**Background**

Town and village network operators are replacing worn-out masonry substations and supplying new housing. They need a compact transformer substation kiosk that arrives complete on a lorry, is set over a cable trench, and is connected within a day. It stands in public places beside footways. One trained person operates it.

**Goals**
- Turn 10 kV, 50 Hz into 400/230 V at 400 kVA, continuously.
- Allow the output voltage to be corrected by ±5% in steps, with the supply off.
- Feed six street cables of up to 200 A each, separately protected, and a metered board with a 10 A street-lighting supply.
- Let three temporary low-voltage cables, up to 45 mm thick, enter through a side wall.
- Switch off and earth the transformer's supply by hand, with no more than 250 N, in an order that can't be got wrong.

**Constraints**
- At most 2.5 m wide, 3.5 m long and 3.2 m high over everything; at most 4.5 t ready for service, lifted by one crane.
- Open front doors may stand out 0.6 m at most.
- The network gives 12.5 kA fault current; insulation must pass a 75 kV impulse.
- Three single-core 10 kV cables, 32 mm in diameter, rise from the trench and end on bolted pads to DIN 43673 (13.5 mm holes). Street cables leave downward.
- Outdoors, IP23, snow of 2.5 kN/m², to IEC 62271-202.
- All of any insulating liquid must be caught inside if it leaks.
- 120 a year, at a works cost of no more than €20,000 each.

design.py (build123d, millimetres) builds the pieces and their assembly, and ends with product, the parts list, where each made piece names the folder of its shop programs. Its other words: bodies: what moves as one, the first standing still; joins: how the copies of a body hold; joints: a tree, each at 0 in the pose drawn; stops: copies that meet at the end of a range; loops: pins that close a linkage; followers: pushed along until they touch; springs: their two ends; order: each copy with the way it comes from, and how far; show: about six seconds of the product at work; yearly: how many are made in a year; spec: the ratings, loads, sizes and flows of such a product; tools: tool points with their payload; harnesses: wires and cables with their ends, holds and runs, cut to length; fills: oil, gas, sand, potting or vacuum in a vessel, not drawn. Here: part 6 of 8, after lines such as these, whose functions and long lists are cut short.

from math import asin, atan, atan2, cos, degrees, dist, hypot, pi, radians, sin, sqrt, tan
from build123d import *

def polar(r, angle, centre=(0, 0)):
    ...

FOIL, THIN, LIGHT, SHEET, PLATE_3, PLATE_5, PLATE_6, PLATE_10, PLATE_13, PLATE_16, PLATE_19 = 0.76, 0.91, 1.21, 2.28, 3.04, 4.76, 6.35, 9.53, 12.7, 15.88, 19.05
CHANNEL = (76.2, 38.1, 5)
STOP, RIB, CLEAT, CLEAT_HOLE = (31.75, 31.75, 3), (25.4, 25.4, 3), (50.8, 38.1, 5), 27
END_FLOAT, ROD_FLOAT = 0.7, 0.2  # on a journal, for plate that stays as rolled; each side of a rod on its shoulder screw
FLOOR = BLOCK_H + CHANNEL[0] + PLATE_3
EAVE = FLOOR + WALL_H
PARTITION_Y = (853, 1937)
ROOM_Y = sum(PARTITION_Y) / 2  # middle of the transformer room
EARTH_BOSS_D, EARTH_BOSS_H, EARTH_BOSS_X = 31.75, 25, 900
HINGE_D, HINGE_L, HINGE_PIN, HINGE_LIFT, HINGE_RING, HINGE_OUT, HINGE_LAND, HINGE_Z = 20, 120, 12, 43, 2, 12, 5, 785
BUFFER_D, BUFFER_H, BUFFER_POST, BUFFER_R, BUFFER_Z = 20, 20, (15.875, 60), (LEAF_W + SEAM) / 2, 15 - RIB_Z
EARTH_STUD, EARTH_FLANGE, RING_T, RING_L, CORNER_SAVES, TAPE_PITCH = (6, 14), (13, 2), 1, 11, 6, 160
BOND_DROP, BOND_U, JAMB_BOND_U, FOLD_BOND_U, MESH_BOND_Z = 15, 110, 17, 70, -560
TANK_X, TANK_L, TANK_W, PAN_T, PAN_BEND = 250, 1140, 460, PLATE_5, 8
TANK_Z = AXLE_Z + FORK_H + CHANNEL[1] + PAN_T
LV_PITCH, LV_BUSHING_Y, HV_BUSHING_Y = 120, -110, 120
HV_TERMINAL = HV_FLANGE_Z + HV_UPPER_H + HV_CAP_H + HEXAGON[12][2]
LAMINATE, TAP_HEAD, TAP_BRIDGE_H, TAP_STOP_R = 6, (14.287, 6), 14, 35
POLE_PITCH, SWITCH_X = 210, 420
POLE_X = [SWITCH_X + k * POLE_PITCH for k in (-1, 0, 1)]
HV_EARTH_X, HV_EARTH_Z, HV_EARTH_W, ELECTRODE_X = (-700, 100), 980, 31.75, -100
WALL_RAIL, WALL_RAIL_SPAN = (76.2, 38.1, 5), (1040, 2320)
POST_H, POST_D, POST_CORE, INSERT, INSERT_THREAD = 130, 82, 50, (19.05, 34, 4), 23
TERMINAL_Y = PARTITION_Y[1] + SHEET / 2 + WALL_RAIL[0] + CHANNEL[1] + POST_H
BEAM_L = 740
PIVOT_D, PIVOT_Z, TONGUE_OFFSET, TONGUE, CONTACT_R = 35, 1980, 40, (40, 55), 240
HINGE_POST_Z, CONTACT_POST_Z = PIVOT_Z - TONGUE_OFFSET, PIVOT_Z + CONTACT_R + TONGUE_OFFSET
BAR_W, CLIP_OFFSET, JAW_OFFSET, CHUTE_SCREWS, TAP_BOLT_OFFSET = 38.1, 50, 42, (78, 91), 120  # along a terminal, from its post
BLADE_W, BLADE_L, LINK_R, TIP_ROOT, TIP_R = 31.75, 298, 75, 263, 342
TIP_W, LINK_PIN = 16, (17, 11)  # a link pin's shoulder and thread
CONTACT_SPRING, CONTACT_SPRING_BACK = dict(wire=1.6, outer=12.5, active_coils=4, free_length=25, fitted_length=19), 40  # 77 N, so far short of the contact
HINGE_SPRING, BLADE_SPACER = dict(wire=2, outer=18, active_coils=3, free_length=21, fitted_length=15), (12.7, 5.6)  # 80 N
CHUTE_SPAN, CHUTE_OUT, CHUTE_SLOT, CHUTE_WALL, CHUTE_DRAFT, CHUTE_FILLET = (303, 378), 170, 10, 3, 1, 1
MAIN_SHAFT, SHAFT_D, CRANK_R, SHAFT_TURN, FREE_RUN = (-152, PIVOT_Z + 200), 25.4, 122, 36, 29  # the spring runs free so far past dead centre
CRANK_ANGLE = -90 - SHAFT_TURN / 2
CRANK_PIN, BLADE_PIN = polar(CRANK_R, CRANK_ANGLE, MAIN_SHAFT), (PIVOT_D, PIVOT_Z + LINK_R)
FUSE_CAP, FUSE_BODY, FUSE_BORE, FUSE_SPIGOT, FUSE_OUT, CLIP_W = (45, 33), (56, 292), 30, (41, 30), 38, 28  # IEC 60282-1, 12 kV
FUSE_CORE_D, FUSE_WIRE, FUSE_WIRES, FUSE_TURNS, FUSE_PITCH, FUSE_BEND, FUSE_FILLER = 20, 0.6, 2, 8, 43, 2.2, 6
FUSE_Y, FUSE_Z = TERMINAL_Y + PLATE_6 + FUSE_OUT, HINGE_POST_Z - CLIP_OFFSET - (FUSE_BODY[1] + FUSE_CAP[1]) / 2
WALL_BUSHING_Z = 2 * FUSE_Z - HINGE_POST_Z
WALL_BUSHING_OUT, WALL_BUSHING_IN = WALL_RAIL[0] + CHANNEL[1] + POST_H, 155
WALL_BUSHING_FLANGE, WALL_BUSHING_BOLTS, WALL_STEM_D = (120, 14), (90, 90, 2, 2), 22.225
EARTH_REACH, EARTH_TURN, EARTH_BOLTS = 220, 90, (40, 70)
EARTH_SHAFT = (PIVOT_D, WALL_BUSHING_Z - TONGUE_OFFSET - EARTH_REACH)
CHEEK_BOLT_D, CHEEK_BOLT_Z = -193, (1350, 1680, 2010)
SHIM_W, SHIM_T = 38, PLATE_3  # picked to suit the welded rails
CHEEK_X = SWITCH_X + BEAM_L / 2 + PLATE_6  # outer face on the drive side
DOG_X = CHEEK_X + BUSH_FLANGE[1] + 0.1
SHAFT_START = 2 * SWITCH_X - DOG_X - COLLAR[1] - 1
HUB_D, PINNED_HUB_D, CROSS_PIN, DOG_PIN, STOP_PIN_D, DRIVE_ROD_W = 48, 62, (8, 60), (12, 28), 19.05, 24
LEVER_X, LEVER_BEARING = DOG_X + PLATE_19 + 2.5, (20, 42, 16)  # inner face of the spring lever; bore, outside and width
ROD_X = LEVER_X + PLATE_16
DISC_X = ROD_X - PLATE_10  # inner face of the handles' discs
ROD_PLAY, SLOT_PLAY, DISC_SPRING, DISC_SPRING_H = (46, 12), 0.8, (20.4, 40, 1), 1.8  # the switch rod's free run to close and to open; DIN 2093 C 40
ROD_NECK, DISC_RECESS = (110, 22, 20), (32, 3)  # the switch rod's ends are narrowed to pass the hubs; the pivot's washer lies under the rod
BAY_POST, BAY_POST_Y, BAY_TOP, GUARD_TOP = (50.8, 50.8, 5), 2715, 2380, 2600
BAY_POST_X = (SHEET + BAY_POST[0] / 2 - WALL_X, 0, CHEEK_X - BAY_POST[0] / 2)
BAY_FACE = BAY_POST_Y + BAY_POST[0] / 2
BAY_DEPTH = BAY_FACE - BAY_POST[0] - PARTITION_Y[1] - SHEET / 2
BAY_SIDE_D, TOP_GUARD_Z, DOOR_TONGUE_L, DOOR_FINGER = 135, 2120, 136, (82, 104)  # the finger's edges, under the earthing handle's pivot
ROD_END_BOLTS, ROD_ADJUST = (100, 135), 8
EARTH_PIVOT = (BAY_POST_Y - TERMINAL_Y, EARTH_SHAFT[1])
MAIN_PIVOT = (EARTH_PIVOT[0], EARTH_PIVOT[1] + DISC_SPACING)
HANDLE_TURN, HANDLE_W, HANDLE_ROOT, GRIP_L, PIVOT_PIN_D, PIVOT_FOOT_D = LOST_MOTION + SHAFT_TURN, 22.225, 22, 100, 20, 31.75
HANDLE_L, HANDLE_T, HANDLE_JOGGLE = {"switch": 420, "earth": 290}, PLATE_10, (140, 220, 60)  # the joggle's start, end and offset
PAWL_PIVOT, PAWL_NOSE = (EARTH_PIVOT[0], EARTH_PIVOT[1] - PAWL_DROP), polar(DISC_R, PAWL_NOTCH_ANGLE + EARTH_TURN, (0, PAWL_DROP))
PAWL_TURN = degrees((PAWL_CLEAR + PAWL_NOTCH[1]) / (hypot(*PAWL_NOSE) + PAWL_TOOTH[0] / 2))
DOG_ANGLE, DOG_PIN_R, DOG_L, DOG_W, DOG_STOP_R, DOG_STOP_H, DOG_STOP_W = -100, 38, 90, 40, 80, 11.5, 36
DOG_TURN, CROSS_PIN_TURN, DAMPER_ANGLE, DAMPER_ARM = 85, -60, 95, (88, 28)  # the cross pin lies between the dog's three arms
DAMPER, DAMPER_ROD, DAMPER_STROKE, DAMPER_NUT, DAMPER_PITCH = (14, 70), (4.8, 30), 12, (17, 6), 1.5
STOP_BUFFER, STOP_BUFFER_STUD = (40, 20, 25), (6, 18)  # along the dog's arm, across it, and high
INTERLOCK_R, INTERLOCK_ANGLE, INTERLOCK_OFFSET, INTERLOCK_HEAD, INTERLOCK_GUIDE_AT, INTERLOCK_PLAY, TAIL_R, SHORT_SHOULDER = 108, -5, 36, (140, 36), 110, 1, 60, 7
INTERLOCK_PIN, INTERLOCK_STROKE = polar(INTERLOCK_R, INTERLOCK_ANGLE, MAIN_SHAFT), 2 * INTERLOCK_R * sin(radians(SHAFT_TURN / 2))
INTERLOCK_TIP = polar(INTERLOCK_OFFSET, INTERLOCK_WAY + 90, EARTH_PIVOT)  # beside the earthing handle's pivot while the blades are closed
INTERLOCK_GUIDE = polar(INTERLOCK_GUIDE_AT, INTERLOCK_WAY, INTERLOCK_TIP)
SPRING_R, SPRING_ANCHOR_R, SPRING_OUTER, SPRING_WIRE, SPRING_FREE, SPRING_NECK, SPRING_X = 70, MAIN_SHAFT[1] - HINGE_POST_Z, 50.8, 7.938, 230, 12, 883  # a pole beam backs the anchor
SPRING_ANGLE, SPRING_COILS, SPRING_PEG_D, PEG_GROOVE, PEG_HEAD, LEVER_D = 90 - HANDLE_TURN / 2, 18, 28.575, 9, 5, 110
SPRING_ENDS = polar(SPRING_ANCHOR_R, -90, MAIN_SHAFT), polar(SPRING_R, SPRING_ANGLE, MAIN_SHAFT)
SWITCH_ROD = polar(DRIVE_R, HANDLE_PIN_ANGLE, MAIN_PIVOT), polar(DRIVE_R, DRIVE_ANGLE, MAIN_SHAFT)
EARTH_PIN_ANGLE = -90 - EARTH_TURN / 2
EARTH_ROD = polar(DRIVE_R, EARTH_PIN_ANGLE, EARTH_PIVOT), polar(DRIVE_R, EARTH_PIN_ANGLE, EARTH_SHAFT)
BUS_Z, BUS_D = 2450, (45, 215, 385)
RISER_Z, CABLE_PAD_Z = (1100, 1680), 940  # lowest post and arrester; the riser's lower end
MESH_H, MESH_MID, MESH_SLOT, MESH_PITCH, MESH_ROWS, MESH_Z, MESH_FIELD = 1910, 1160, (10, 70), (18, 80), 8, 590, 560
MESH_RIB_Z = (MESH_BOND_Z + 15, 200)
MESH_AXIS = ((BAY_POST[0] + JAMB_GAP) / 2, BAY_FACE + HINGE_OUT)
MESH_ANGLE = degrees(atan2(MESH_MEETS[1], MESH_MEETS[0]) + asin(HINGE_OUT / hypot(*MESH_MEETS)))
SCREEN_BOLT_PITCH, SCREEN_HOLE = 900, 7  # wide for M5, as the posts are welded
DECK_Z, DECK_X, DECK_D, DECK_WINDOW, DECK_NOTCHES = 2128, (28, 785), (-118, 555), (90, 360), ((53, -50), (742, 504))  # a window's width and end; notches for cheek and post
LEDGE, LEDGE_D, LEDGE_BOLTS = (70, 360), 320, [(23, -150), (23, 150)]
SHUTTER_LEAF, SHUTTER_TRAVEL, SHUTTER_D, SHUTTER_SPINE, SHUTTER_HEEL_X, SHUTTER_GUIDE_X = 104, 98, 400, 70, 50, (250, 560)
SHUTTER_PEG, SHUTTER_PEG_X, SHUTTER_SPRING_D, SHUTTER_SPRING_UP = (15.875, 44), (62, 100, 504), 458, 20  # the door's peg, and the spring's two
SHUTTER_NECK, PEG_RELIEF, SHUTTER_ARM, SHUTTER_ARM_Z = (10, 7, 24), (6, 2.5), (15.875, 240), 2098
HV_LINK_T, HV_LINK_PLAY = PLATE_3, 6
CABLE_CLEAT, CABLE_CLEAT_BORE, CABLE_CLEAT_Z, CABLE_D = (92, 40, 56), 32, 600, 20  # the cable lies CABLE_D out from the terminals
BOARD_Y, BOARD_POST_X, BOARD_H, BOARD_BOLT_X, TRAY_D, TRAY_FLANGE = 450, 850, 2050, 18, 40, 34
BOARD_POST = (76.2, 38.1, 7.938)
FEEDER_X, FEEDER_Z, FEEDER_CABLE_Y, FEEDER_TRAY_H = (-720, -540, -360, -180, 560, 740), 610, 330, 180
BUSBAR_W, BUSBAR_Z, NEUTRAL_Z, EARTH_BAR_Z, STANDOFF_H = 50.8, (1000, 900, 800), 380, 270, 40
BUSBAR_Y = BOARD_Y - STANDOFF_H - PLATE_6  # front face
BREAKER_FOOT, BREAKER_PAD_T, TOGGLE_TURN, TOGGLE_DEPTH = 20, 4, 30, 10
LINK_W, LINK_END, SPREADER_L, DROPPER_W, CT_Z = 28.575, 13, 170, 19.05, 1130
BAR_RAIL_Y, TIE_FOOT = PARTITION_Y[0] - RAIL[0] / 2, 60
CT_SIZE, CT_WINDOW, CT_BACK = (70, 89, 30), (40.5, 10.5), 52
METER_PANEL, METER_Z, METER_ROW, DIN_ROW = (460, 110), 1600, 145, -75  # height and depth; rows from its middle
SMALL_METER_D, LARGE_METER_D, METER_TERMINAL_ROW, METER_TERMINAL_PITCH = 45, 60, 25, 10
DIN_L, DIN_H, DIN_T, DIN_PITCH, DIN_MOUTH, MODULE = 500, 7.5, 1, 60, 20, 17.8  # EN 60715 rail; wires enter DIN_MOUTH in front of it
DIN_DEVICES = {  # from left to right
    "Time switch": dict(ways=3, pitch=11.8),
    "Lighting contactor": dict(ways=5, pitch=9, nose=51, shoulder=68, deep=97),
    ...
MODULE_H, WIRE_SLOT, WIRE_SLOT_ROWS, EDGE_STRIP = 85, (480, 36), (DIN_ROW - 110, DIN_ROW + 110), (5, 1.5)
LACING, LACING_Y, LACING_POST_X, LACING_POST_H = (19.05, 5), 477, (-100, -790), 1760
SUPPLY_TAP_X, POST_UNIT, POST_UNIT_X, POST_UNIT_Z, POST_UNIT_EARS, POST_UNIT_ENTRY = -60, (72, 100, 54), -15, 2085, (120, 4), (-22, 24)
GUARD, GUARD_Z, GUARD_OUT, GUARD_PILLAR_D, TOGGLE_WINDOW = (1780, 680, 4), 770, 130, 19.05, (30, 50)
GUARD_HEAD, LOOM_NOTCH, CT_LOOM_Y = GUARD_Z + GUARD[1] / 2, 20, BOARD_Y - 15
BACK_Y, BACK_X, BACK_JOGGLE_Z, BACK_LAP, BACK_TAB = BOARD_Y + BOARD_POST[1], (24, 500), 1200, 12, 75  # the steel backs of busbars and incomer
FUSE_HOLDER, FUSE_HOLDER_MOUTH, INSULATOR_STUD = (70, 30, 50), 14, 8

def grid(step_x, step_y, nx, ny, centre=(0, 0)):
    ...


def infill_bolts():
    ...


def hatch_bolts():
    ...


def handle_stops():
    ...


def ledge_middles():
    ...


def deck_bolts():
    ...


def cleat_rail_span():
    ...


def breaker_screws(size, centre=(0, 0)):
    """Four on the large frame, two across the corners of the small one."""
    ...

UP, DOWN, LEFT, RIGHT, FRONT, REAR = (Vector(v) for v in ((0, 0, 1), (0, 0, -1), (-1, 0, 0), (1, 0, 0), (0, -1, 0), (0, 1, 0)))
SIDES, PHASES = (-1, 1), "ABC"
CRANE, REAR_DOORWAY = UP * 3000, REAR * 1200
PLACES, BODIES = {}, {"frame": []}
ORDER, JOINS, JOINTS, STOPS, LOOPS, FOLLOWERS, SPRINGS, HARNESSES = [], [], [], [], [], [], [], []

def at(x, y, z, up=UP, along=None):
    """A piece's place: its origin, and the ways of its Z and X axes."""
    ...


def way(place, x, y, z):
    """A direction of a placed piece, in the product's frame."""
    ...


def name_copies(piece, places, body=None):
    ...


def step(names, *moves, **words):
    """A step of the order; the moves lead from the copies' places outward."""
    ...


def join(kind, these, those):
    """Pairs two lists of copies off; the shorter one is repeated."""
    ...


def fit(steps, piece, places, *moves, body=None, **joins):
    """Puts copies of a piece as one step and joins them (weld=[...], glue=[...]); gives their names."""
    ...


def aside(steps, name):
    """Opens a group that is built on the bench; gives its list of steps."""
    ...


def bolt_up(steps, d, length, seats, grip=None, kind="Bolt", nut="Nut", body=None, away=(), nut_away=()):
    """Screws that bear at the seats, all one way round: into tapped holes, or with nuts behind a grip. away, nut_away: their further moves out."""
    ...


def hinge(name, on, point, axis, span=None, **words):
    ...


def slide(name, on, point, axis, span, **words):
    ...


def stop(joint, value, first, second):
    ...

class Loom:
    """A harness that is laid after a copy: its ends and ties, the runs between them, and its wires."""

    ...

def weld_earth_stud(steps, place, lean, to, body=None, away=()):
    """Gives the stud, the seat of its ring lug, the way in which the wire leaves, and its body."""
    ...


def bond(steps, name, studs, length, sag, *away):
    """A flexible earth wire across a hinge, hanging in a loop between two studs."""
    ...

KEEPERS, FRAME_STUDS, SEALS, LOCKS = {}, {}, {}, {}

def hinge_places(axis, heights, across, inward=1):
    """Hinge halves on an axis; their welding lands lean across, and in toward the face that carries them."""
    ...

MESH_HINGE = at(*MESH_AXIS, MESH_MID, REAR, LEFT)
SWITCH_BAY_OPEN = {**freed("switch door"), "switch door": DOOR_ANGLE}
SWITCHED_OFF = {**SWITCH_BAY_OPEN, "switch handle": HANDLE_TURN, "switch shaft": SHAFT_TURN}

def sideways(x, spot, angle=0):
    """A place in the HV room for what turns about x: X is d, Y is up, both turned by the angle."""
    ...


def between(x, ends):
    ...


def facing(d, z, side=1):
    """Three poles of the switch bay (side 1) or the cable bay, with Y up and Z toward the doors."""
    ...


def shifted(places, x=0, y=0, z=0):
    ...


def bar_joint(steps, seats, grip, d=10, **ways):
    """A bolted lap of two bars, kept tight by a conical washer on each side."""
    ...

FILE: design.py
def weld_hv_room():
    floor, wall, back = ["HV floor-1"], ["HV partition-1"], PARTITION_Y[1] + SHEET / 2
    rails = fit(ORDER, "Wall rail", [at(k * SWITCH_X + s * BEAM_L / 2 + SHIM_T * (k > s), back, sum(WALL_RAIL_SPAN) / 2, LEFT * s, UP * s) for k in SIDES for s in SIDES], REAR * 100, weld=wall)
    fit(ORDER, "Bushing plate", at(SWITCH_X, back - SHEET, WALL_BUSHING_Z, FRONT), FRONT * 100, CRANE, weld=wall)
    for z in (*RISER_Z, CONTACT_POST_Z):
        fit(ORDER, "Pole beam", at(-SWITCH_X, TERMINAL_Y - POST_H, z, FRONT), REAR * 100, weld=rails[:2])
    divider = fit(ORDER, "Bay divider", at(CLEAT[2] - CLEAT[0] / 2, back, FLOOR, RIGHT), REAR * 30, CRANE, weld=floor + wall)
    fit(ORDER, "Cleat rail", at(sum(cleat_rail_span()) / 2, TERMINAL_Y + CABLE_D - CABLE_CLEAT[2] / 2, CABLE_CLEAT_Z - CLEAT_HOLE, FRONT), REAR * 100, CRANE, weld=[divider[0], "HV wall-1"])
    divider += fit(ORDER, "Bus rail", at(-CLEAT[0] / 2, back + BAY_DEPTH / 2, BUS_Z - POST_H, DOWN, REAR), REAR * 30, CRANE, weld=divider + wall)
    posts = fit(ORDER, "Bay post", [at(x, BAY_POST_Y, (FLOOR + BAY_TOP) / 2, REAR, UP) for x in BAY_POST_X], CRANE, weld=floor)
    join("weld", divider, posts[1:2])
    side = fit(ORDER, "Bay side", at(CHEEK_X - PLATE_6 - SHEET, TERMINAL_Y + BAY_SIDE_D, FLOOR, RIGHT), CRANE, weld=[*floor, posts[2]])
    for piece, x, s, sheet in zip(("Deck ledge", "Narrow deck ledge"), ledge_middles(), SIDES, (divider[0], *side)):
        fit(ORDER, piece, at(x, TERMINAL_Y + LEDGE_D, DECK_Z - PLATE_6, UP, LEFT * s), LEFT * (s * 60), CRANE, weld=[sheet])
    fit(ORDER, "Earth boss", [at(x, back, HV_EARTH_Z, REAR) for x in HV_EARTH_X], REAR * 100, weld=wall)
    plate = fit(ORDER, "Drive plate", sideways(CHEEK_X, (0, 0)), RIGHT * 50, weld=posts[2:])
    fit(ORDER, "Switch pivot", sideways(CHEEK_X, MAIN_PIVOT), RIGHT * 50, weld=plate)
    fit(ORDER, "Handle pivot", [sideways(CHEEK_X, pivot) for pivot in (EARTH_PIVOT, PAWL_PIVOT)], RIGHT * 50, weld=plate)
    fit(ORDER, "Handle stop", [sideways(CHEEK_X, spot) for spot in handle_stops()], RIGHT * 50, weld=plate)
    fit(ORDER, "Interlock post", sideways(CHEEK_X, INTERLOCK_GUIDE), RIGHT * 50, weld=plate)
    fit(ORDER, "Hinge pin half", hinge_places(MESH_HINGE, (-HINGE_Z, HINGE_Z), 1), REAR * 80, weld=posts[1:2])
    FRAME_STUDS["mesh door"] = weld_earth_stud(ORDER, at(8, BAY_FACE - BAY_POST[0], MESH_MID + MESH_BOND_Z, FRONT), RIGHT, posts[1:2], away=(RIGHT * 60, CRANE))
    guard = fit(ORDER, "Drive guard", at(0, BAY_FACE + PLATE_5, 0, FRONT), REAR * 70, CRANE, weld=[*floor, "HV wall-2", posts[2]])
    fit(ORDER, "Top guard", at(0, BAY_FACE + SHEET, TOP_GUARD_Z, FRONT), CRANE, weld=posts + guard)


def fit_castings(steps, piece, places, insert, insert_places):
    """Resin pieces, cast round their inserts."""
    group = f"{piece.lower()}s from {len(PLACES.get(piece, [])) + 1}"
    mould, out = aside(steps, group), way(places[0], 0, 0, 400)
    fit(mould, piece, places, out, overmould=fit(mould, insert, insert_places))
    steps.append(step([f"@{group}"], out))


def fit_posts(steps, feet, *away):
    """Post insulators, bolted to a web from behind."""
    fit_castings(steps, "Post insulator", feet, "Post insert", [*feet, *(foot * at(0, 0, POST_H, DOWN) for foot in feet)])
    bolt_up(steps, 10, 25, [foot * at(0, 0, -CHANNEL[2], DOWN) for foot in feet], away=away)


def fit_terminals(steps, name, piece, faces, tongue, side):
    """Three terminals with their tongues brazed on above (side 1) or below the bolt, and a fuse clip or an arc chute on the other side."""
    bench, out = aside(steps, name), REAR * 200
    bars = fit(bench, piece, faces)
    fit(bench, tongue, [f * at(PLATE_6 / 2, side * TONGUE_OFFSET, 0, LEFT, UP) for f in faces], out, solder=bars)
    if piece == "Fuse terminal":
        clips = fit(bench, "Fuse clip", shifted(faces, y=-CLIP_OFFSET, z=PLATE_6), out)
        bolt_up(bench, 8, 20, shifted(faces, y=-CLIP_OFFSET, z=PLATE_6 + FOIL), PLATE_6 + FOIL, kind="Combi bolt")
    else:
        clips = fit(bench, "Arcing jaw", shifted(faces, y=JAW_OFFSET, z=PLATE_6), out, solder=bars)  # soft solder, which leaves the jaw its temper
        fit(bench, "Arc chute", shifted(faces, z=PLATE_6), out)
        bolt_up(bench, 5, 10, [f * Pos(0, y, PLATE_6 + CHUTE_WALL) for f in faces for y in CHUTE_SCREWS], kind="Screw")
    steps.append(step([f"@{name}"], out))
    bolt_up(steps, 10, 25, shifted(faces, z=PLATE_6), kind="Combi bolt")
    return clips


def fit_blade_pair(steps, x, pivot, angle, reach, body, blades, spring):
    """A blade on each side of the tongue, the spacer between them, and the spring that presses them together."""
    pack, long, middle = PLATE_6 + 2 * PLATE_5, CONTACT_SPRING["fitted_length"], sideways(x, pivot, angle)
    fit(steps, "Blade spacer", middle * Pos(0, reach - CONTACT_SPRING_BACK, -PLATE_6 / 2), REAR * 200, body=body)
    fit(steps, blades[0], middle * Pos(0, 0, -pack / 2), LEFT * 40, body=body)
    if blades[1] == "Switch blade":
        bench = aside(steps, body)
        blade = fit(bench, blades[1], middle * Pos(0, 0, PLATE_6 / 2), body=body)
        fit(bench, "Arcing tip", middle * Pos(0, 0, -PLATE_6 / 2), LEFT * 40, body=body, solder=blade)
        steps.append(step([f"@{body}"], REAR * 200))
    else:
        fit(steps, blades[1], middle * Pos(0, 0, PLATE_6 / 2), RIGHT * 40, body=body)
    seat = middle * at(0, reach - CONTACT_SPRING_BACK, -pack / 2, DOWN)
    fit(steps, spring, seat, LEFT * 30, body=body)
    bolt_up(steps, 6, 45, [seat * Pos(0, 0, long)], long + pack, kind="Washer bolt", nut="Nyloc nut", body=body)


def fit_pole(steps, x, phase):
    blades, rod, pack = f"blades {phase}", f"link {phase}", PLATE_6 + 2 * PLATE_5
    pivot = sideways(x + pack / 2, (PIVOT_D, PIVOT_Z))
    fit(steps, "Insulating link", between(x - LAMINATE / 2, (CRANK_PIN, BLADE_PIN)), LEFT * 40, body=rod)
    fit(steps, "Shoulder screw", sideways(x + PLATE_6 / 2, CRANK_PIN) * Rot(180, 0, 0), LEFT * 26, FRONT * 100, body="switch shaft")
    fit_blade_pair(steps, x, (PIVOT_D, PIVOT_Z), 0, CONTACT_R, blades, ("Short blade", "Switch blade"), "Blade spring")
    seat, long = pivot * at(0, 0, -pack, DOWN), HINGE_SPRING["fitted_length"]
    fit(steps, "Hinge spring", seat, LEFT * 30, body=blades)
    bolt_up(steps, 10, 50, [seat * Pos(0, 0, long)], long + pack, kind="Washer bolt", nut="Nyloc nut", body=blades)
    shoulder = pivot * Pos(0, LINK_R, -LINK_PIN[0])
    fit(steps, "Link pin", shoulder, RIGHT * (sum(LINK_PIN) + 2), body=blades)
    fit(steps, "Nyloc nut M6", shoulder * at(0, 0, 0, DOWN), LEFT * (LINK_PIN[1] + 2), body=blades)
    hinge(rod, "switch shaft", sideways(x, CRANK_PIN).position, RIGHT)
    hinge(blades, "frame", sideways(x, (PIVOT_D, PIVOT_Z)).position, LEFT)
    LOOPS.append({"between": [rod, blades], "at": sideways(x, BLADE_PIN).position, "axis": RIGHT})


def earth_blade_seats():
    return [sideways(x + PLATE_6 / 2 + PLATE_5, EARTH_SHAFT) * Pos(r, 0) for x in POLE_X for r in EARTH_BOLTS]


def fit_hv_earth():
    """A flexible lead takes the earthing switch's current past the bushes, from a blade's bolt to the earth bar."""
    face, lug, away = PARTITION_Y[1] + SHEET / 2 + EARTH_BOSS_H, earth_blade_seats()[0], (DOWN * 60, REAR_DOORWAY)
    fit(ORDER, "HV earth bar", at(0, face, HV_EARTH_Z, REAR, UP), LEFT * 180, REAR * 100, DOWN * 150, REAR_DOORWAY)
    plain, seat = (at(x, face + PLATE_5, HV_EARTH_Z, REAR) for x in HV_EARTH_X)
    swung = bolt_up(ORDER, 8, 30, [lug * Pos(0, 0, RING_T)], PLATE_6 + 2 * PLATE_5 + RING_T, kind="Combi bolt", body="earth shaft", away=away, nut_away=away)
    fixed = bolt_up(ORDER, 12, 25, [plain, seat * Pos(0, 0, RING_T)], kind="Combi bolt")
    loom = Loom("Earthing switch bond", fixed[-1])
    loom.end("fixed", fixed[-1], "ring M12", seat.position, RIGHT, row=REAR)
    loom.end("swung", swung[0], "ring M8", lug.position, (DOWN * 2 + FRONT).normalized(), row=RIGHT, mm2=95)  # tubular lug 95-8
    loom.runs.append(["fixed", 560, Vector(lug.position.X + 30, TERMINAL_Y - 50, HV_EARTH_Z + 10), "swung"])
    loom.wire("PE", "95 mm2 flex green-yellow", 0, "fixed.1", "swung.1")


def fit_shutter():
    """The fixed contacts stay live with the switch open; deck and shutter part them from the fuses whenever the mesh door is open."""
    body, deck = "shutter", Pos(0, TERMINAL_Y, DECK_Z)
    top = deck * Pos(0, 0, PLATE_10)
    fit(ORDER, "Shutter deck", deck, CRANE)
    bolt_up(ORDER, 6, 20, [top * Pos(*spot) for spot in deck_bolts()], kind="Combi bolt")
    bench = aside(ORDER, body)
    leaf = fit(bench, "Shutter", top, body=body)
    peg = fit(bench, "Shutter peg", top * at(SHUTTER_PEG_X[0], SHUTTER_D, 0, DOWN), DOWN * 20, body=body)
    fit(bench, "Shutter peg", top * Pos(SHUTTER_PEG_X[1], SHUTTER_SPRING_D, PLATE_10), UP * 20, body=body)
    ORDER.append(step([f"@{body}"], CRANE))
    guides = fit(ORDER, "Shoulder screw", [top * Pos(x, SHUTTER_D) for x in SHUTTER_GUIDE_X], UP * 30)
    fit(ORDER, "Shutter peg", top * Pos(SHUTTER_PEG_X[2], SHUTTER_SPRING_D), UP * 20)
    moving, fixed = (top * at(x, SHUTTER_SPRING_D, SHUTTER_SPRING_UP, RIGHT) for x in SHUTTER_PEG_X[1:])
    spring = fit(ORDER, "Shutter spring", moving * Pos(0, 0, SHUTTER_PEG[0] / 2), UP * 60)
    SPRINGS.append({"copy": spring[0], "from": ["frame", fixed.position], "to": [body, moving.position]})
    slide(body, "frame", (top * Pos(SHUTTER_GUIDE_X[0], SHUTTER_D, PLATE_10 / 2)).position, RIGHT, [0, SHUTTER_TRAVEL])
    FOLLOWERS.append({"joint": body, "between": [*peg, "Shutter arm-1"], "toward": 1})
    stop(body, SHUTTER_TRAVEL, *leaf, guides[0])


def build_switch(steps):
    """The switch on its own frame, with the earthing shaft below it; gives the upper fuse clips."""
    main, earth, left, crank = "switch shaft", "earth shaft", SWITCH_X - BEAM_L / 2 - PLATE_6, EARTH_PIN_ANGLE
    cheeks = fit(steps, "Switch cheek", sideways(left, (0, 0)))
    beams = fit(steps, "Pole beam", [at(SWITCH_X, TERMINAL_Y - POST_H, z, FRONT) for z in (HINGE_POST_Z, CONTACT_POST_Z)], RIGHT * 50, weld=cheeks)
    shafts = []
    for body, piece, axis, angle, arm, lean, shift in ((main, "Main shaft", MAIN_SHAFT, CROSS_PIN_TURN, "Pole crank", CRANK_ANGLE, PLATE_6 / 2),
                                                       (earth, "Earth shaft", EARTH_SHAFT, crank, "Earth arm", 0, -PLATE_6 / 2)):
        bench = aside(steps, body)
        shafts += fit(bench, piece, sideways(SHAFT_START, axis, angle), body=body)
        for x in POLE_X:
            fit(bench, arm, sideways(x + shift, axis, lean), RIGHT * BEAM_L, body=body, weld=shafts[-1:])
        steps.append(step([f"@{body}"], RIGHT * 50))
    cheeks += fit(steps, "Switch cheek", sideways(CHEEK_X - PLATE_6, (0, 0)), RIGHT * 80, weld=beams)
    fit(steps, "Anchor peg", sideways(CHEEK_X, SPRING_ENDS[0]), RIGHT * 50, weld=cheeks[1:])
    rest = sideways(CHEEK_X, MAIN_SHAFT, DOG_ANGLE + SHAFT_TURN) * at(DOG_STOP_R, DOG_W / 2 + STOP_BUFFER[2], DOG_STOP_H, FRONT)
    nose = sideways(CHEEK_X, MAIN_SHAFT, DAMPER_ANGLE) * at(DOG_STOP_R, -DAMPER_ARM[1] / 2, DOG_STOP_H, REAR)
    fit(steps, "Buffer bracket", rest * Pos(0, 0, -PLATE_10), RIGHT * 30, weld=cheeks[1:])
    fit(steps, "Damper bracket", nose * Pos(0, 0, -BUFFER_H - PLATE_10), RIGHT * 30, weld=cheeks[1:])
    for s, x, cheek in zip(SIDES, (left, CHEEK_X), cheeks):
        fit(steps, "Shaft bush", [sideways(x, axis) * Rot(90 - 90 * s, 0, 0) for axis in (MAIN_SHAFT, EARTH_SHAFT)], RIGHT * (s * 80), press=[cheek])
    for body, shaft, axis, x, s in ((main, shafts[0], MAIN_SHAFT, SHAFT_START + 1, -1), (earth, shafts[1], EARTH_SHAFT, SHAFT_START + 1, -1), (earth, shafts[1], EARTH_SHAFT, DOG_X, 1)):
        fit(steps, "Shaft collar", sideways(x, axis), RIGHT * (s * 60), body=body, clamp=[shaft])
    buffer, arms = fit(steps, "Stop buffer", rest, way(rest, 0, 0, STOP_BUFFER_STUD[1] + 2), RIGHT * 30), []
    fit(steps, "Nyloc nut M6", rest * at(0, 0, -PLATE_10, DOWN), way(rest, 0, 0, -STOP_BUFFER_STUD[1]), RIGHT * 30)
    damper = name_copies("Damper body", nose) + name_copies("Damper rod", nose, "damper")
    steps.append(step(damper, way(nose, 0, 0, -BUFFER_H - PLATE_10 - 2), RIGHT * 30))
    for piece, body, shaft, place, turn in (("Drive dog", main, shafts[0], sideways(DOG_X, MAIN_SHAFT, CROSS_PIN_TURN), DOG_TURN - CROSS_PIN_TURN),
                                            ("Earth crank", earth, shafts[1], sideways(ROD_X + PLATE_10 - PLATE_19, EARTH_SHAFT, crank), 0)):
        arms += fit(steps, piece, place * Rot(0, 0, turn), RIGHT * 60, body=body)
        fit(steps, "Cross pin", place * at(0, -CROSS_PIN[1] / 2, PLATE_19 / 2, REAR), way(place, 0, -PINNED_HUB_D - 2, 0), body=body, press=[shaft, arms[-1]])
    pin = fit(steps, "Dog pin", sideways(DOG_X + 1, polar(DOG_PIN_R, DOG_ANGLE, MAIN_SHAFT)), RIGHT * 40, body=main, press=arms[:1])
    bench = aside(steps, "spring lever")
    lever = fit(bench, "Spring lever", sideways(LEVER_X, MAIN_SHAFT), body="spring lever")
    fit(bench, "Lever peg", sideways(ROD_X, SPRING_ENDS[1]), RIGHT * 40, body="spring lever", weld=lever)
    fit(bench, "Lever bearing", sideways(LEVER_X, MAIN_SHAFT), LEFT * 40, body="spring lever", press=lever)
    steps.append(step(["@spring lever"], RIGHT * 40))
    bolt_up(steps, 10, 16, [sideways(LEVER_X + LEVER_BEARING[2], MAIN_SHAFT)], kind="Washer bolt", body=main)
    hinge(main, "frame", sideways(CHEEK_X, MAIN_SHAFT).position, RIGHT, [0, SHAFT_TURN])
    hinge("spring lever", "frame", sideways(LEVER_X + PLATE_16 / 2, MAIN_SHAFT).position, RIGHT)
    hinge(earth, "frame", sideways(CHEEK_X, EARTH_SHAFT).position, RIGHT)
    FOLLOWERS.append({"joint": main, "between": [*pin, *lever], "pushed": True})
    slide("damper", "frame", (nose * Pos(0, 0, -BUFFER_H)).position, way(nose, 0, 0, 1), [0, DAMPER_STROKE])
    FOLLOWERS.append({"joint": "damper", "between": [damper[1], arms[0]], "toward": 1})
    stop(main, 0, arms[0], damper[0])
    stop(main, SHAFT_TURN, arms[0], *buffer)

    fit_posts(steps, facing(-POST_H, HINGE_POST_Z) + facing(-POST_H, CONTACT_POST_Z))
    fit_terminals(steps, "top terminals", "Top terminal", facing(0, CONTACT_POST_Z), "Contact tongue", -1)
    clips = fit_terminals(steps, "hinge terminals", "Fuse terminal", facing(0, HINGE_POST_Z), "Hinge tongue", 1)
    for x, phase in zip(POLE_X[::-1], PHASES[::-1]):
        fit_pole(steps, x, phase)
        fit_blade_pair(steps, x, EARTH_SHAFT, -90, EARTH_REACH, earth, ("Earth blade", "Earth blade"), "Contact spring")
    bolt_up(steps, 8, 30, earth_blade_seats()[1:], PLATE_6 + 2 * PLATE_5, kind="Combi bolt", body=earth)
    return clips


def hang_mesh_door():
    bench, body, out = aside(ORDER, "mesh door"), "mesh door", REAR * 80
    middle = at(BAY_POST_X[2] / 2, BAY_FACE, MESH_MID, REAR, LEFT)
    pan = fit(bench, "Mesh door", middle, body=body)
    ribs = fit(bench, "Mesh door rib", [middle * at(0, z, -SHEET, DOWN) for z in MESH_RIB_Z], DOWN * MESH_H, body=body, weld=pan)
    fit(bench, "Hinge socket half", hinge_places(MESH_HINGE, (-HINGE_Z, HINGE_Z), -1), out, body=body, weld=pan)
    tongue = fit(bench, "Door tongue", at(DISC_X, BAY_FACE, EARTH_PIVOT[1], REAR), out, body=body, weld=pan)
    fit(bench, "Shutter arm", Pos(SHUTTER_PEG_X[0] + (SHUTTER_PEG[0] + SHUTTER_ARM[0]) / 2, BAY_FACE - SHEET, SHUTTER_ARM_Z), -out, body=body, weld=pan)
    stud = weld_earth_stud(bench, at(MESH_AXIS[0] + BOND_U, BAY_FACE - SHEET - RIB[2], MESH_MID + MESH_BOND_Z, FRONT), LEFT, ribs[:1], body)
    hinge(body, "frame", MESH_HINGE.position, UP, [0, MESH_ANGLE], after={**SWITCHED_OFF, "earth handle": EARTH_TURN}, lifts_off=True)
    stop(body, 0, *tongue, "Bay post-3")
    stop(body, MESH_ANGLE, *pan, *KEEPERS["switch door"])
    ORDER.append(step(["@mesh door"], UP * (HINGE_LIFT + 5), RIGHT * 100, turn={"at": MESH_HINGE.position, "axis": UP, "angle": 85}))
    away = FRONT * 80, RIGHT * 100, CRANE
    bond(ORDER, body, [FRAME_STUDS[body], stud], 270, (MESH_HINGE * Pos(-55, MESH_BOND_Z - 110, -55)).position, away, away)


def fit_handle(name, pivot, rod, driven, turn, side, pin, **words):
    """Up is on. The bar lies outside its disc (side 1) or inside, on the quadrant, so that the two handles pass each other."""
    body, away, inside, rod_x = f"{name} handle", (RIGHT * 80, CRANE), side < 0, ROD_X + ROD_FLOAT
    bench, lever = aside(ORDER, body), sideways(DISC_X - PLATE_10 - HANDLE_T if inside else ROD_X, pivot, side * turn / 2 - 90)
    disc = fit(bench, f"{name.title()} disc", sideways(DISC_X, pivot), body=body)
    root = fit(bench, "Door quadrant", sideways(DISC_X - PLATE_10, pivot), LEFT * 30, body=body, weld=disc) if inside else disc
    bar = fit(bench, f"{name.title()} handle bar", lever, RIGHT * (side * 30), body=body, weld=root)
    fit(bench, "Handle grip", lever * Pos(0, HANDLE_L[name], 0 if inside else HANDLE_JOGGLE[2]), way(lever, 0, GRIP_L + 10, 0), body=body, glue=bar)
    ORDER.append(step([f"@{body}"], RIGHT * (PLATE_10 * (1 + inside) + 1), REAR_DOORWAY))
    bolt_up(ORDER, 10, 16, [sideways(ROD_X + END_FLOAT if inside else rod_x - DISC_RECESS[1], pivot)], kind="Washer bolt", away=away)
    fit(ORDER, f"{name.title()} rod", between(rod_x, rod), RIGHT * 10, FRONT * 60, *away, body=f"{name} rod")
    if inside:
        rod_end = between(rod_x + PLATE_10, rod[::-1])
        fit(ORDER, "Earth rod end", rod_end, *away, body=f"{name} rod")
        bolt_up(ORDER, 8, 20, [rod_end * Pos(u, 0, PLATE_10) for u in ROD_END_BOLTS], kind="Combi bolt", body=f"{name} rod", away=away)
    for x, end, carrier in zip((ROD_X, ROD_X + PLATE_10 * inside), rod, (body, driven)):
        fit(ORDER, "Shoulder screw", sideways(x, end), *away, body=carrier)
    hinge(body, "frame", sideways(DISC_X + PLATE_10 / 2, pivot).position, LEFT * side, [0, turn], **words)
    hinge(f"{name} rod", body, sideways(ROD_X + 5, rod[0]).position, RIGHT)
    LOOPS.append({"between": [f"{name} rod", driven], "at": sideways(ROD_X + PLATE_10 * inside + 5, rod[1]).position, "axis": RIGHT})
    for value in (0, turn):
        stop(body, value, *disc, pin)


def fit_interlock():
    body, x, away = "interlock bar", DOG_X + PLATE_19, (RIGHT * 80, CRANE)
    fit(ORDER, "Interlock bar", sideways(x + ROD_FLOAT, INTERLOCK_TIP), *away, body=body)
    for spot, carrier in ((INTERLOCK_PIN, "switch shaft"), (INTERLOCK_GUIDE, None)):
        fit(ORDER, "Short shoulder screw", sideways(x, spot), *away, body=carrier)
    pin, guide = (sideways(x + SHORT_SHOULDER / 2, spot).position for spot in (INTERLOCK_PIN, INTERLOCK_GUIDE))
    hinge(body, "switch shaft", pin, RIGHT)
    LOOPS.append({"between": [body, "frame"], "type": "slot", "at": guide, "axis": RIGHT, "along": (pin - guide).normalized()})


def fit_door_pawl():
    body = "door pawl"
    pawl = fit(ORDER, "Door pawl", sideways(DISC_X, PAWL_PIVOT), RIGHT * (PLATE_10 + 1), REAR_DOORWAY, body=body)
    bolt_up(ORDER, 10, 16, [sideways(ROD_X + END_FLOAT, PAWL_PIVOT)], kind="Washer bolt", away=(RIGHT * 80, CRANE))
    hinge(body, "frame", sideways(DISC_X + PLATE_10 / 2, PAWL_PIVOT).position, LEFT, [0, PAWL_TURN])
    FOLLOWERS.append({"joint": body, "between": [*pawl, "Door tongue-1"], "toward": 1})


def fit_hv_busbars():
    bus = [at(0, TERMINAL_Y + d, BUS_Z, UP, REAR) for d in BUS_D]
    fit_posts(ORDER, shifted(bus, z=-POST_H), RIGHT * 70, CRANE)
    for x, phase, place in zip(POLE_X, PHASES, bus):
        fit(ORDER, f"HV busbar {phase}", place, UP * 300)
        fit(ORDER, f"Bus tap {phase}", [Pos(s * x, TERMINAL_Y, CONTACT_POST_Z + TAP_BOLT_OFFSET) for s in SIDES], UP * 300)
    bolt_up(ORDER, 10, 25, shifted(bus, z=PLATE_6), kind="Combi bolt")
    bar_joint(ORDER, [f for s in SIDES for f in facing(2 * PLATE_6, CONTACT_POST_Z + TAP_BOLT_OFFSET, s)], 2 * PLATE_6, away=(REAR * 100, RIGHT * 60, CRANE))
    bar_joint(ORDER, [place * Pos(0, s * x, 2 * PLATE_6) for x, place in zip(POLE_X, bus) for s in SIDES], 2 * PLATE_6, nut_away=(REAR * 60, CRANE))

def fit_hv_room():
    upper = build_switch(aside(ORDER, "switch"))
    ORDER.append(step(["@switch"], REAR * 30, CRANE))
    fit(ORDER, "Cheek shim", sideways(SWITCH_X - BEAM_L / 2, (CHEEK_BOLT_D, 0)), DOWN * 900, REAR_DOORWAY)
    for s, away in zip(SIDES, ((REAR * 300, RIGHT * 70, REAR_DOORWAY), (RIGHT * 120, REAR * 30, CRANE))):
        seats = [at(SWITCH_X + s * (BEAM_L / 2 + PLATE_6), TERMINAL_Y + CHEEK_BOLT_D, z, RIGHT * s) for z in CHEEK_BOLT_Z]
        bolt_up(ORDER, 10, 25, seats, PLATE_6 + WALL_RAIL[2] + SHIM_T * (s < 0), away=away, nut_away=(LEFT * (s * 60), REAR_DOORWAY))
    fit(ORDER, "Bay infill", sideways(CHEEK_X - PLATE_6, (0, 0)), REAR * 325, CRANE)
    bolt_up(ORDER, 5, 10, [at(CHEEK_X - PLATE_6 - SHEET, TERMINAL_Y + d, z, LEFT) for d, z in infill_bolts()], kind="Earthing bolt", away=(LEFT * 60, REAR_DOORWAY))

    wall, out = facing(-WALL_BUSHING_OUT, WALL_BUSHING_Z), REAR * 200
    fit_castings(ORDER, "Wall bushing", wall, "Wall stem", wall)
    bolt_up(ORDER, 8, 30, [b * Pos(*spot, WALL_BUSHING_FLANGE[1]) for b in wall for spot in grid(*WALL_BUSHING_BOLTS)], kind="Combi bolt")
    inner = TERMINAL_Y - WALL_BUSHING_OUT - WALL_BUSHING_IN
    fit(ORDER, "HV link", [Pos(x, inner, WALL_BUSHING_Z) for x in POLE_X], UP * 100)
    bolt_up(ORDER, 10, 25, [at(x, inner - HV_LINK_T, WALL_BUSHING_Z, FRONT) for x in POLE_X], kind="Combi bolt", away=(RIGHT * 60, CRANE))
    fit(ORDER, "Combi nut M12", [Pos(x, ROOM_Y + HV_BUSHING_Y, TANK_Z + HV_TERMINAL + HV_LINK_T) for x in POLE_X], UP * 30)
    lower = fit_terminals(ORDER, "lower terminals", "Fuse terminal", [f * Rot(0, 0, 180) for f in facing(0, WALL_BUSHING_Z)], "Contact tongue", 1)

    under_beam = FRONT * 35, DOWN * 200, REAR_DOORWAY
    fit_posts(ORDER, facing(-POST_H, RISER_Z[0], -1) + facing(-POST_H, CONTACT_POST_Z, -1), *under_beam)
    fit(ORDER, "Surge arrester", facing(-POST_H, RISER_Z[1], -1), out)
    bolt_up(ORDER, 10, 25, [f * Rot(180, 0, 0) for f in facing(-POST_H - CHANNEL[2], RISER_Z[1], -1)], away=under_beam)
    cleats = facing(CABLE_D - CABLE_CLEAT[2] / 2, CABLE_CLEAT_Z, -1)
    fit(ORDER, "Cable cleat", cleats, out)
    bolt_up(ORDER, 10, 16, [cleat * at(0, 0, -CLEAT[2], DOWN) for cleat in cleats], kind="Washer bolt", away=under_beam)
    fit_hv_earth()
    fit(ORDER, "Riser", facing(0, CABLE_PAD_Z, -1), out)
    bolt_up(ORDER, 10, 25, [f for z in (*RISER_Z, CONTACT_POST_Z) for f in facing(PLATE_6, z, -1)], kind="Combi bolt")

    bench, fuses = aside(ORDER, "fuses"), [Pos(x, FUSE_Y, FUSE_Z) for x in POLE_X]
    cores = fit(bench, "Fuse core", fuses)
    wires = fit(bench, "Fuse element", [f * Rot(0, 0, 360 * k / FUSE_WIRES) for k in range(FUSE_WIRES) for f in fuses], UP * 400)
    tubes = fit(bench, "Fuse tube", fuses, UP * 400)
    for s, piece, clips in zip(SIDES, ("Lower fuse cap", "Fuse cap"), (lower, upper)):
        ends = [f * at(0, 0, s * FUSE_BODY[1] / 2, UP * s) for f in fuses]
        caps = fit(bench, piece, ends, UP * (s * 50), glue=tubes + cores, solder=wires)
        join("clamp", clips, caps)
    fit(bench, "Fuse plug", ends, UP * 20, press=caps)
    ORDER.append(step(["@fuses"], out))

    screen = at(sum(BAY_POST_X[:2]) / 2, BAY_FACE, MESH_MID, REAR, LEFT)
    fit(ORDER, "Cable screen", screen, REAR * 30, CRANE)
    bolt_up(ORDER, 5, 10, [screen * Pos(*spot, SHEET) for spot in grid(BAY_POST_X[1] - BAY_POST_X[0], SCREEN_BOLT_PITCH, 2, 3)], kind="Earthing bolt")
    hang_mesh_door()
    fit_shutter()
    fit_hv_busbars()
    fit_door_pawl()
    fit_interlock()
    fit_handle("earth", EARTH_PIVOT, EARTH_ROD, "earth shaft", EARTH_TURN, -1, "Handle stop-2", after=SWITCHED_OFF)  # its weight keeps it off, the contacts' grip keeps it on
    brake = fit(ORDER, "Disc spring", sideways(DISC_X - DISC_SPRING_H, MAIN_PIVOT), RIGHT * 15, REAR_DOORWAY)
    fit_handle("switch", MAIN_PIVOT, SWITCH_ROD, "spring lever", HANDLE_TURN, 1, "Handle stop-1", after=SWITCH_BAY_OPEN, holds_by=[*brake, "Switch disc-1"])
    # the spring is hooked on through the hatch, stretched by shims between its coils, which are drawn out at the first stroke
    spring = fit(ORDER, "Toggle spring", between(SPRING_X, SPRING_ENDS) * at(SPRING_PEG_D / 2, 0, 0, RIGHT), RIGHT * 60, CRANE)
    SPRINGS.append({"copy": spring[0], "from": ["frame", sideways(SPRING_X, SPRING_ENDS[0]).position], "to": ["spring lever", sideways(SPRING_X, SPRING_ENDS[1]).position]})
    face = BAY_FACE + PLATE_5 + SHEET
    fit(ORDER, "Drive cover", at(0, face, 0, FRONT), REAR * 5, CRANE)
    bolt_up(ORDER, 5, 10, [at(x, face, z, REAR) for x, z in hatch_bolts()], kind="Earthing bolt", away=[CRANE])


BOARD_POSTS = (-BOARD_POST_X, 0, BOARD_POST_X)


def on_board(x, y, z):
    return at(x, y, z, FRONT)


def weld_lv_room():
    posts = fit(ORDER, "Board post", [at(x, BOARD_Y, FLOOR + BOARD_H / 2, REAR, UP) for x in BOARD_POSTS], CRANE, weld=["LV floor-1"])
    fit(ORDER, "Cable rail", Pos(0, FEEDER_CABLE_Y, FLOOR), CRANE, weld=["LV floor-1"])
    bars = [fit(ORDER, "Lacing bar", on_board(s * BOARD_POST_X / 2, LACING_Y + LACING[1] / 2, z), REAR * 60, CRANE, weld=[posts[1], posts[1 + s]])[0]
            for s, z in (*((-1, METER_Z + row) for row in WIRE_SLOT_ROWS), (1, CT_Z + CT_SIZE[2] / 2))]
    for x in LACING_POST_X:
        fit(ORDER, "Lacing post", at(x, LACING_Y - LACING[1] / 2, FLOOR + LACING_POST_H / 2, FRONT, UP), CRANE, weld=[*bars[:2], "LV floor-1"])
    back = fit(ORDER, "Busbar back", on_board(0, BACK_Y + SHEET, GUARD_Z), REAR * BACK_TAB, CRANE, weld=posts)
    back = fit(ORDER, "Incomer back", Pos(), RIGHT * 20, CRANE, weld=[*back, posts[1]])
    ties = fit(ORDER, "Board tie", [Pos(x, BOARD_Y + BOARD_POST[2], FLOOR + BOARD_H) for x in BOARD_POSTS], UP * (TIE_FOOT + 5), FRONT * 900, weld=posts)
    join("weld", ties, ["LV partition-1"])
    fit(ORDER, "Bar rail", at(TANK_X, BAR_RAIL_Y, EAVE, DOWN), CRANE, weld=["Cross rail-1", *back])


def fit_breaker(piece, body, size, place):
    rotary = piece == "Isolator"
    pivot = place * Pos(0, 0, size["d"]) if rotary else place * Pos(0, 0, size["d"] - TOGGLE_DEPTH) * Rot(-TOGGLE_TURN / 2, 0, 0)
    unit = name_copies(f"{piece} case", place) + name_copies(f"{piece} handle", pivot, body)
    ORDER.append(step(unit, FRONT * 200))
    hinge(body, "frame", pivot.position, FRONT if rotary else RIGHT, [0, 90 if rotary else TOGGLE_TURN], holds_by=unit)
    return [place * Pos(*spot, BREAKER_FOOT) for spot in breaker_screws(size)]


LINES, LINE_COLOURS = ("L1", "L2", "L3"), ("brown", "black", "grey")
LOOM_Y, RISER_Y = LACING_Y - 6, LACING_Y - LACING[1] - 6


def supply_taps():
    """For neutral and earth, the bar and the seat of a ring lug on the back of it."""
    return {"N": ("Neutral bar-1", Vector(SUPPLY_TAP_X, BOARD_Y - STANDOFF_H, NEUTRAL_Z)), "PE": ("Neutral bar-2", Vector(SUPPLY_TAP_X, BOARD_Y, EARTH_BAR_Z))}


def lace_din_row(loom, side, pieces):
    """A trunk behind the panel, below (-1) or above the rail, with a branch through the slot to each device. Gives its forks by device, and its end ties."""
    z, bar = METER_Z + WIRE_SLOT_ROWS[side > 0], f"Lacing bar-{1 + (side > 0)}"
    stations, forks = [], {}
    for piece in pieces:
        device = DIN_DEVICES[piece]
        mouth = (PLACES[piece][0] * Pos(0, side * device.get("high", MODULE_H) / 2, DIN_MOUTH)).position
        pins = {str(k + 1): mouth + RIGHT * x for k, (x, _) in enumerate(grid(device["pitch"], 0, device["ways"], 1))}
        stations += [loom.tie(bar, (mouth.X - DIN_PITCH / 2, LOOM_Y, z), RIGHT), loom.hold("fork", (mouth.X, LOOM_Y, z), RIGHT)]
        forks[piece] = stations[-1]
        loom.run(loom.end(piece, f"{piece}-1", "ferrule", mouth, UP * side, row=RIGHT, pins=pins), forks[piece], (mouth.X, mouth.Y, z), cover="grey sleeve")
    stations = loom.trunk([*stations, loom.tie(bar, (mouth.X + DIN_PITCH / 2, LOOM_Y, z), RIGHT)])
    return forks, stations[0], stations[-1]


def lace_post_unit(loom, start, piece, post):
    """From the end of a trunk, up a lacing post, to a unit on the board post beside it."""
    x, low, top = LACING_POST_X[post], loom.holds[start]["at"].Z, FLOOR + LACING_POST_H - 40
    ties = loom.trunk([loom.tie(f"Lacing post-{post + 1}", (x, RISER_Y, z), UP) for z in (low + 70, (low + 70 + top) / 2, top)])
    loom.run(start, ties[0], (x, RISER_Y, low))
    entry = (PLACES[piece][0] * Pos(POST_UNIT_ENTRY[0], -POST_UNIT[1] / 2, POST_UNIT_ENTRY[1])).position
    loom.run(ties[-1], loom.end(piece, f"{piece}-1", "ferrule", entry, DOWN, row=RIGHT, pitch=4), (x, RISER_Y, top + 35), (x, entry.Y, top + 70), entry + DOWN * 40)


def wire_supplies(loom):
    """From the bars and the current transformers to the lower terminals of the rail, and from there to the street-lighting box."""
    (_, left, right), taps, x = lace_din_row(loom, -1, list(DIN_DEVICES)[1:]), supply_taps(), LACING_POST_X[0]
    ct_z = CT_Z + CT_SIZE[2] / 2
    levels = sorted([*(spot.Z for _, spot in taps.values()), *(z + 30 for z in BUSBAR_Z), FEEDER_Z + FEEDER_TRAY_H / 2, ct_z, METER_Z + WIRE_SLOT_ROWS[0] - 150])
    riser = dict(zip(levels, loom.trunk([loom.tie("Lacing post-1", (x, RISER_Y, z + 60), UP) for z in levels])))
    loom.run(riser[levels[-1]], right, (x, RISER_Y - 5, METER_Z + WIRE_SLOT_ROWS[0]))
    for net, (bar, spot) in taps.items():
        corners = [(x, spot.Y + 3, spot.Z), (x, RISER_Y, spot.Z + 25)]
        loom.run(loom.end(net, bar, "ring M6", spot, LEFT, row=REAR), riser[spot.Z], *corners)
    for k, (line, z) in enumerate(zip(LINES, BUSBAR_Z), 1):
        mouth = Vector(x, BUSBAR_Y - FUSE_HOLDER_MOUTH, z + FUSE_HOLDER[1] / 2)
        loom.run(loom.end(line, f"Fuse holder-{k}", "ferrule", mouth, UP, row=RIGHT), riser[z + 30], (x, mouth.Y, z + 50), (x, RISER_Y, z + 50))
    backs = [(place * Pos(0, -CT_BACK, CT_SIZE[2] / 2)).position for place in PLACES["Current transformer"]]
    ties = loom.trunk([loom.tie("Lacing bar-3", (back.X - 40, LOOM_Y, ct_z), RIGHT) for back in backs])
    loom.run(ties[0], riser[ct_z], (100, LOOM_Y, ct_z), (60, CT_LOOM_Y, ct_z), (-60, CT_LOOM_Y, ct_z), (x, RISER_Y, ct_z + 10))
    lace_post_unit(loom, left, "Lighting box", 1)

    for k, (line, colour, back, tie) in enumerate(zip(LINES, LINE_COLOURS, backs, ties), 1):
        loom.run(loom.end(f"CT{k}", f"Current transformer-{k}", "ferrule", back, REAR, row=RIGHT, pitch=METER_TERMINAL_PITCH), tie, (back.X, LOOM_Y, ct_z))
        loom.wire(f"I{k}", f"2.5 mm2 {colour}", 5, f"CT{k}.1", f"Test block.{2 * k - 1}")
        loom.wire(f"I{k} return", "2.5 mm2 white", 5, f"CT{k}.2", f"Test block.{2 * k}")
        loom.wire(line, f"6 mm2 {colour}", 17, f"{line}.1", f"Lighting breaker.{k}")
        loom.wire(line, f"6 mm2 {colour}", 1, f"Lighting breaker.{k}", f"Auxiliary breaker.{k}", *["Lamp breaker.1"] * (k == 3))  # the breakers' terminals take two wires
        loom.wire(f"{line} street", f"4 mm2 {colour}", 16, f"Lighting contactor.{k + 1}", f"Lighting box.{k}")
    loom.wire("N", "6 mm2 blue", 17, "N.1", "Neutral block.1")
    loom.wire("N", "4 mm2 blue", 16, "Neutral block.2", "Lighting box.4")
    loom.wire("PE", "6 mm2 green-yellow", 0, "PE.1", "Earth block.1")
    loom.wire("PE", "4 mm2 green-yellow", 0, "Earth block.2", "Lighting box.5")
    loom.wire("PE", "2.5 mm2 green-yellow", 0, "Earth block.3", "Test block.7")  # bridged there to the three returns


def wire_panel(loom):
    """From the upper terminals of the rail to the meters, the contactor and the lamp."""
    forks, left, right = lace_din_row(loom, 1, [piece for piece in DIN_DEVICES if piece != "Earth block"])
    lace_post_unit(loom, right, "Room lamp", 0)
    meters = [*((f"Ammeter {k + 1}", "Ammeter", k, SMALL_METER_D, -1) for k in range(3)), ("Voltmeter", "Voltmeter", 0, SMALL_METER_D, -1),
              ("Voltages", "Energy meter", 0, LARGE_METER_D, 1), ("Currents", "Energy meter", 0, LARGE_METER_D, -1)]
    roots = [left, *(forks[piece] for piece in ("Lighting contactor", "Auxiliary breaker", "Neutral block", "Test block", "Test block"))]
    for (name, piece, k, deep, side), root in zip(meters, roots):
        back, y = (PLACES[piece][k] * Pos(0, side * METER_TERMINAL_ROW, -deep)).position, LOOM_Y + (side - 1) * 10
        end = loom.end(name, f"{piece}-{k + 1}", "ferrule", back, REAR, row=RIGHT, pitch=METER_TERMINAL_PITCH)
        loom.run(end, root, (back.X, y, back.Z), *[(back.X, LOOM_Y, METER_Z + WIRE_SLOT_ROWS[1])] * (root == left))

    for k, (line, colour) in enumerate(zip(LINES, LINE_COLOURS), 1):
        loom.wire(f"I{k}", f"2.5 mm2 {colour}", 5, f"Test block.{2 * k - 1}", f"Ammeter {k}.1")
        loom.wire(f"I{k} metered", f"2.5 mm2 {colour}", 5, f"Ammeter {k}.2", f"Currents.{2 * k - 1}")
        loom.wire(f"I{k} return", "2.5 mm2 white", 5, f"Currents.{2 * k}", f"Test block.{2 * k}")
        loom.wire(f"U{k}", f"1.5 mm2 {colour}", 0.1, f"Voltages.{k}", f"Auxiliary breaker.{k}", f"Voltmeter.{k}" if k < 3 else "Time switch.1")
        loom.wire(f"{line} fused", f"4 mm2 {colour}", 16, f"Lighting breaker.{k}", f"Lighting contactor.{k + 1}")
    loom.wire("Coil", "1.5 mm2 red", 0.1, "Time switch.3", "Lighting contactor.1")
    loom.wire("Lamp", "1.5 mm2 grey", 0.1, "Lamp breaker.1", "Room lamp.1")
    for k, pin in enumerate(("Time switch.2", "Lighting contactor.5", "Voltages.4", "Room lamp.2"), 1):
        loom.wire("N", "1.5 mm2 blue", 0.1, f"Neutral block.{k}", pin)
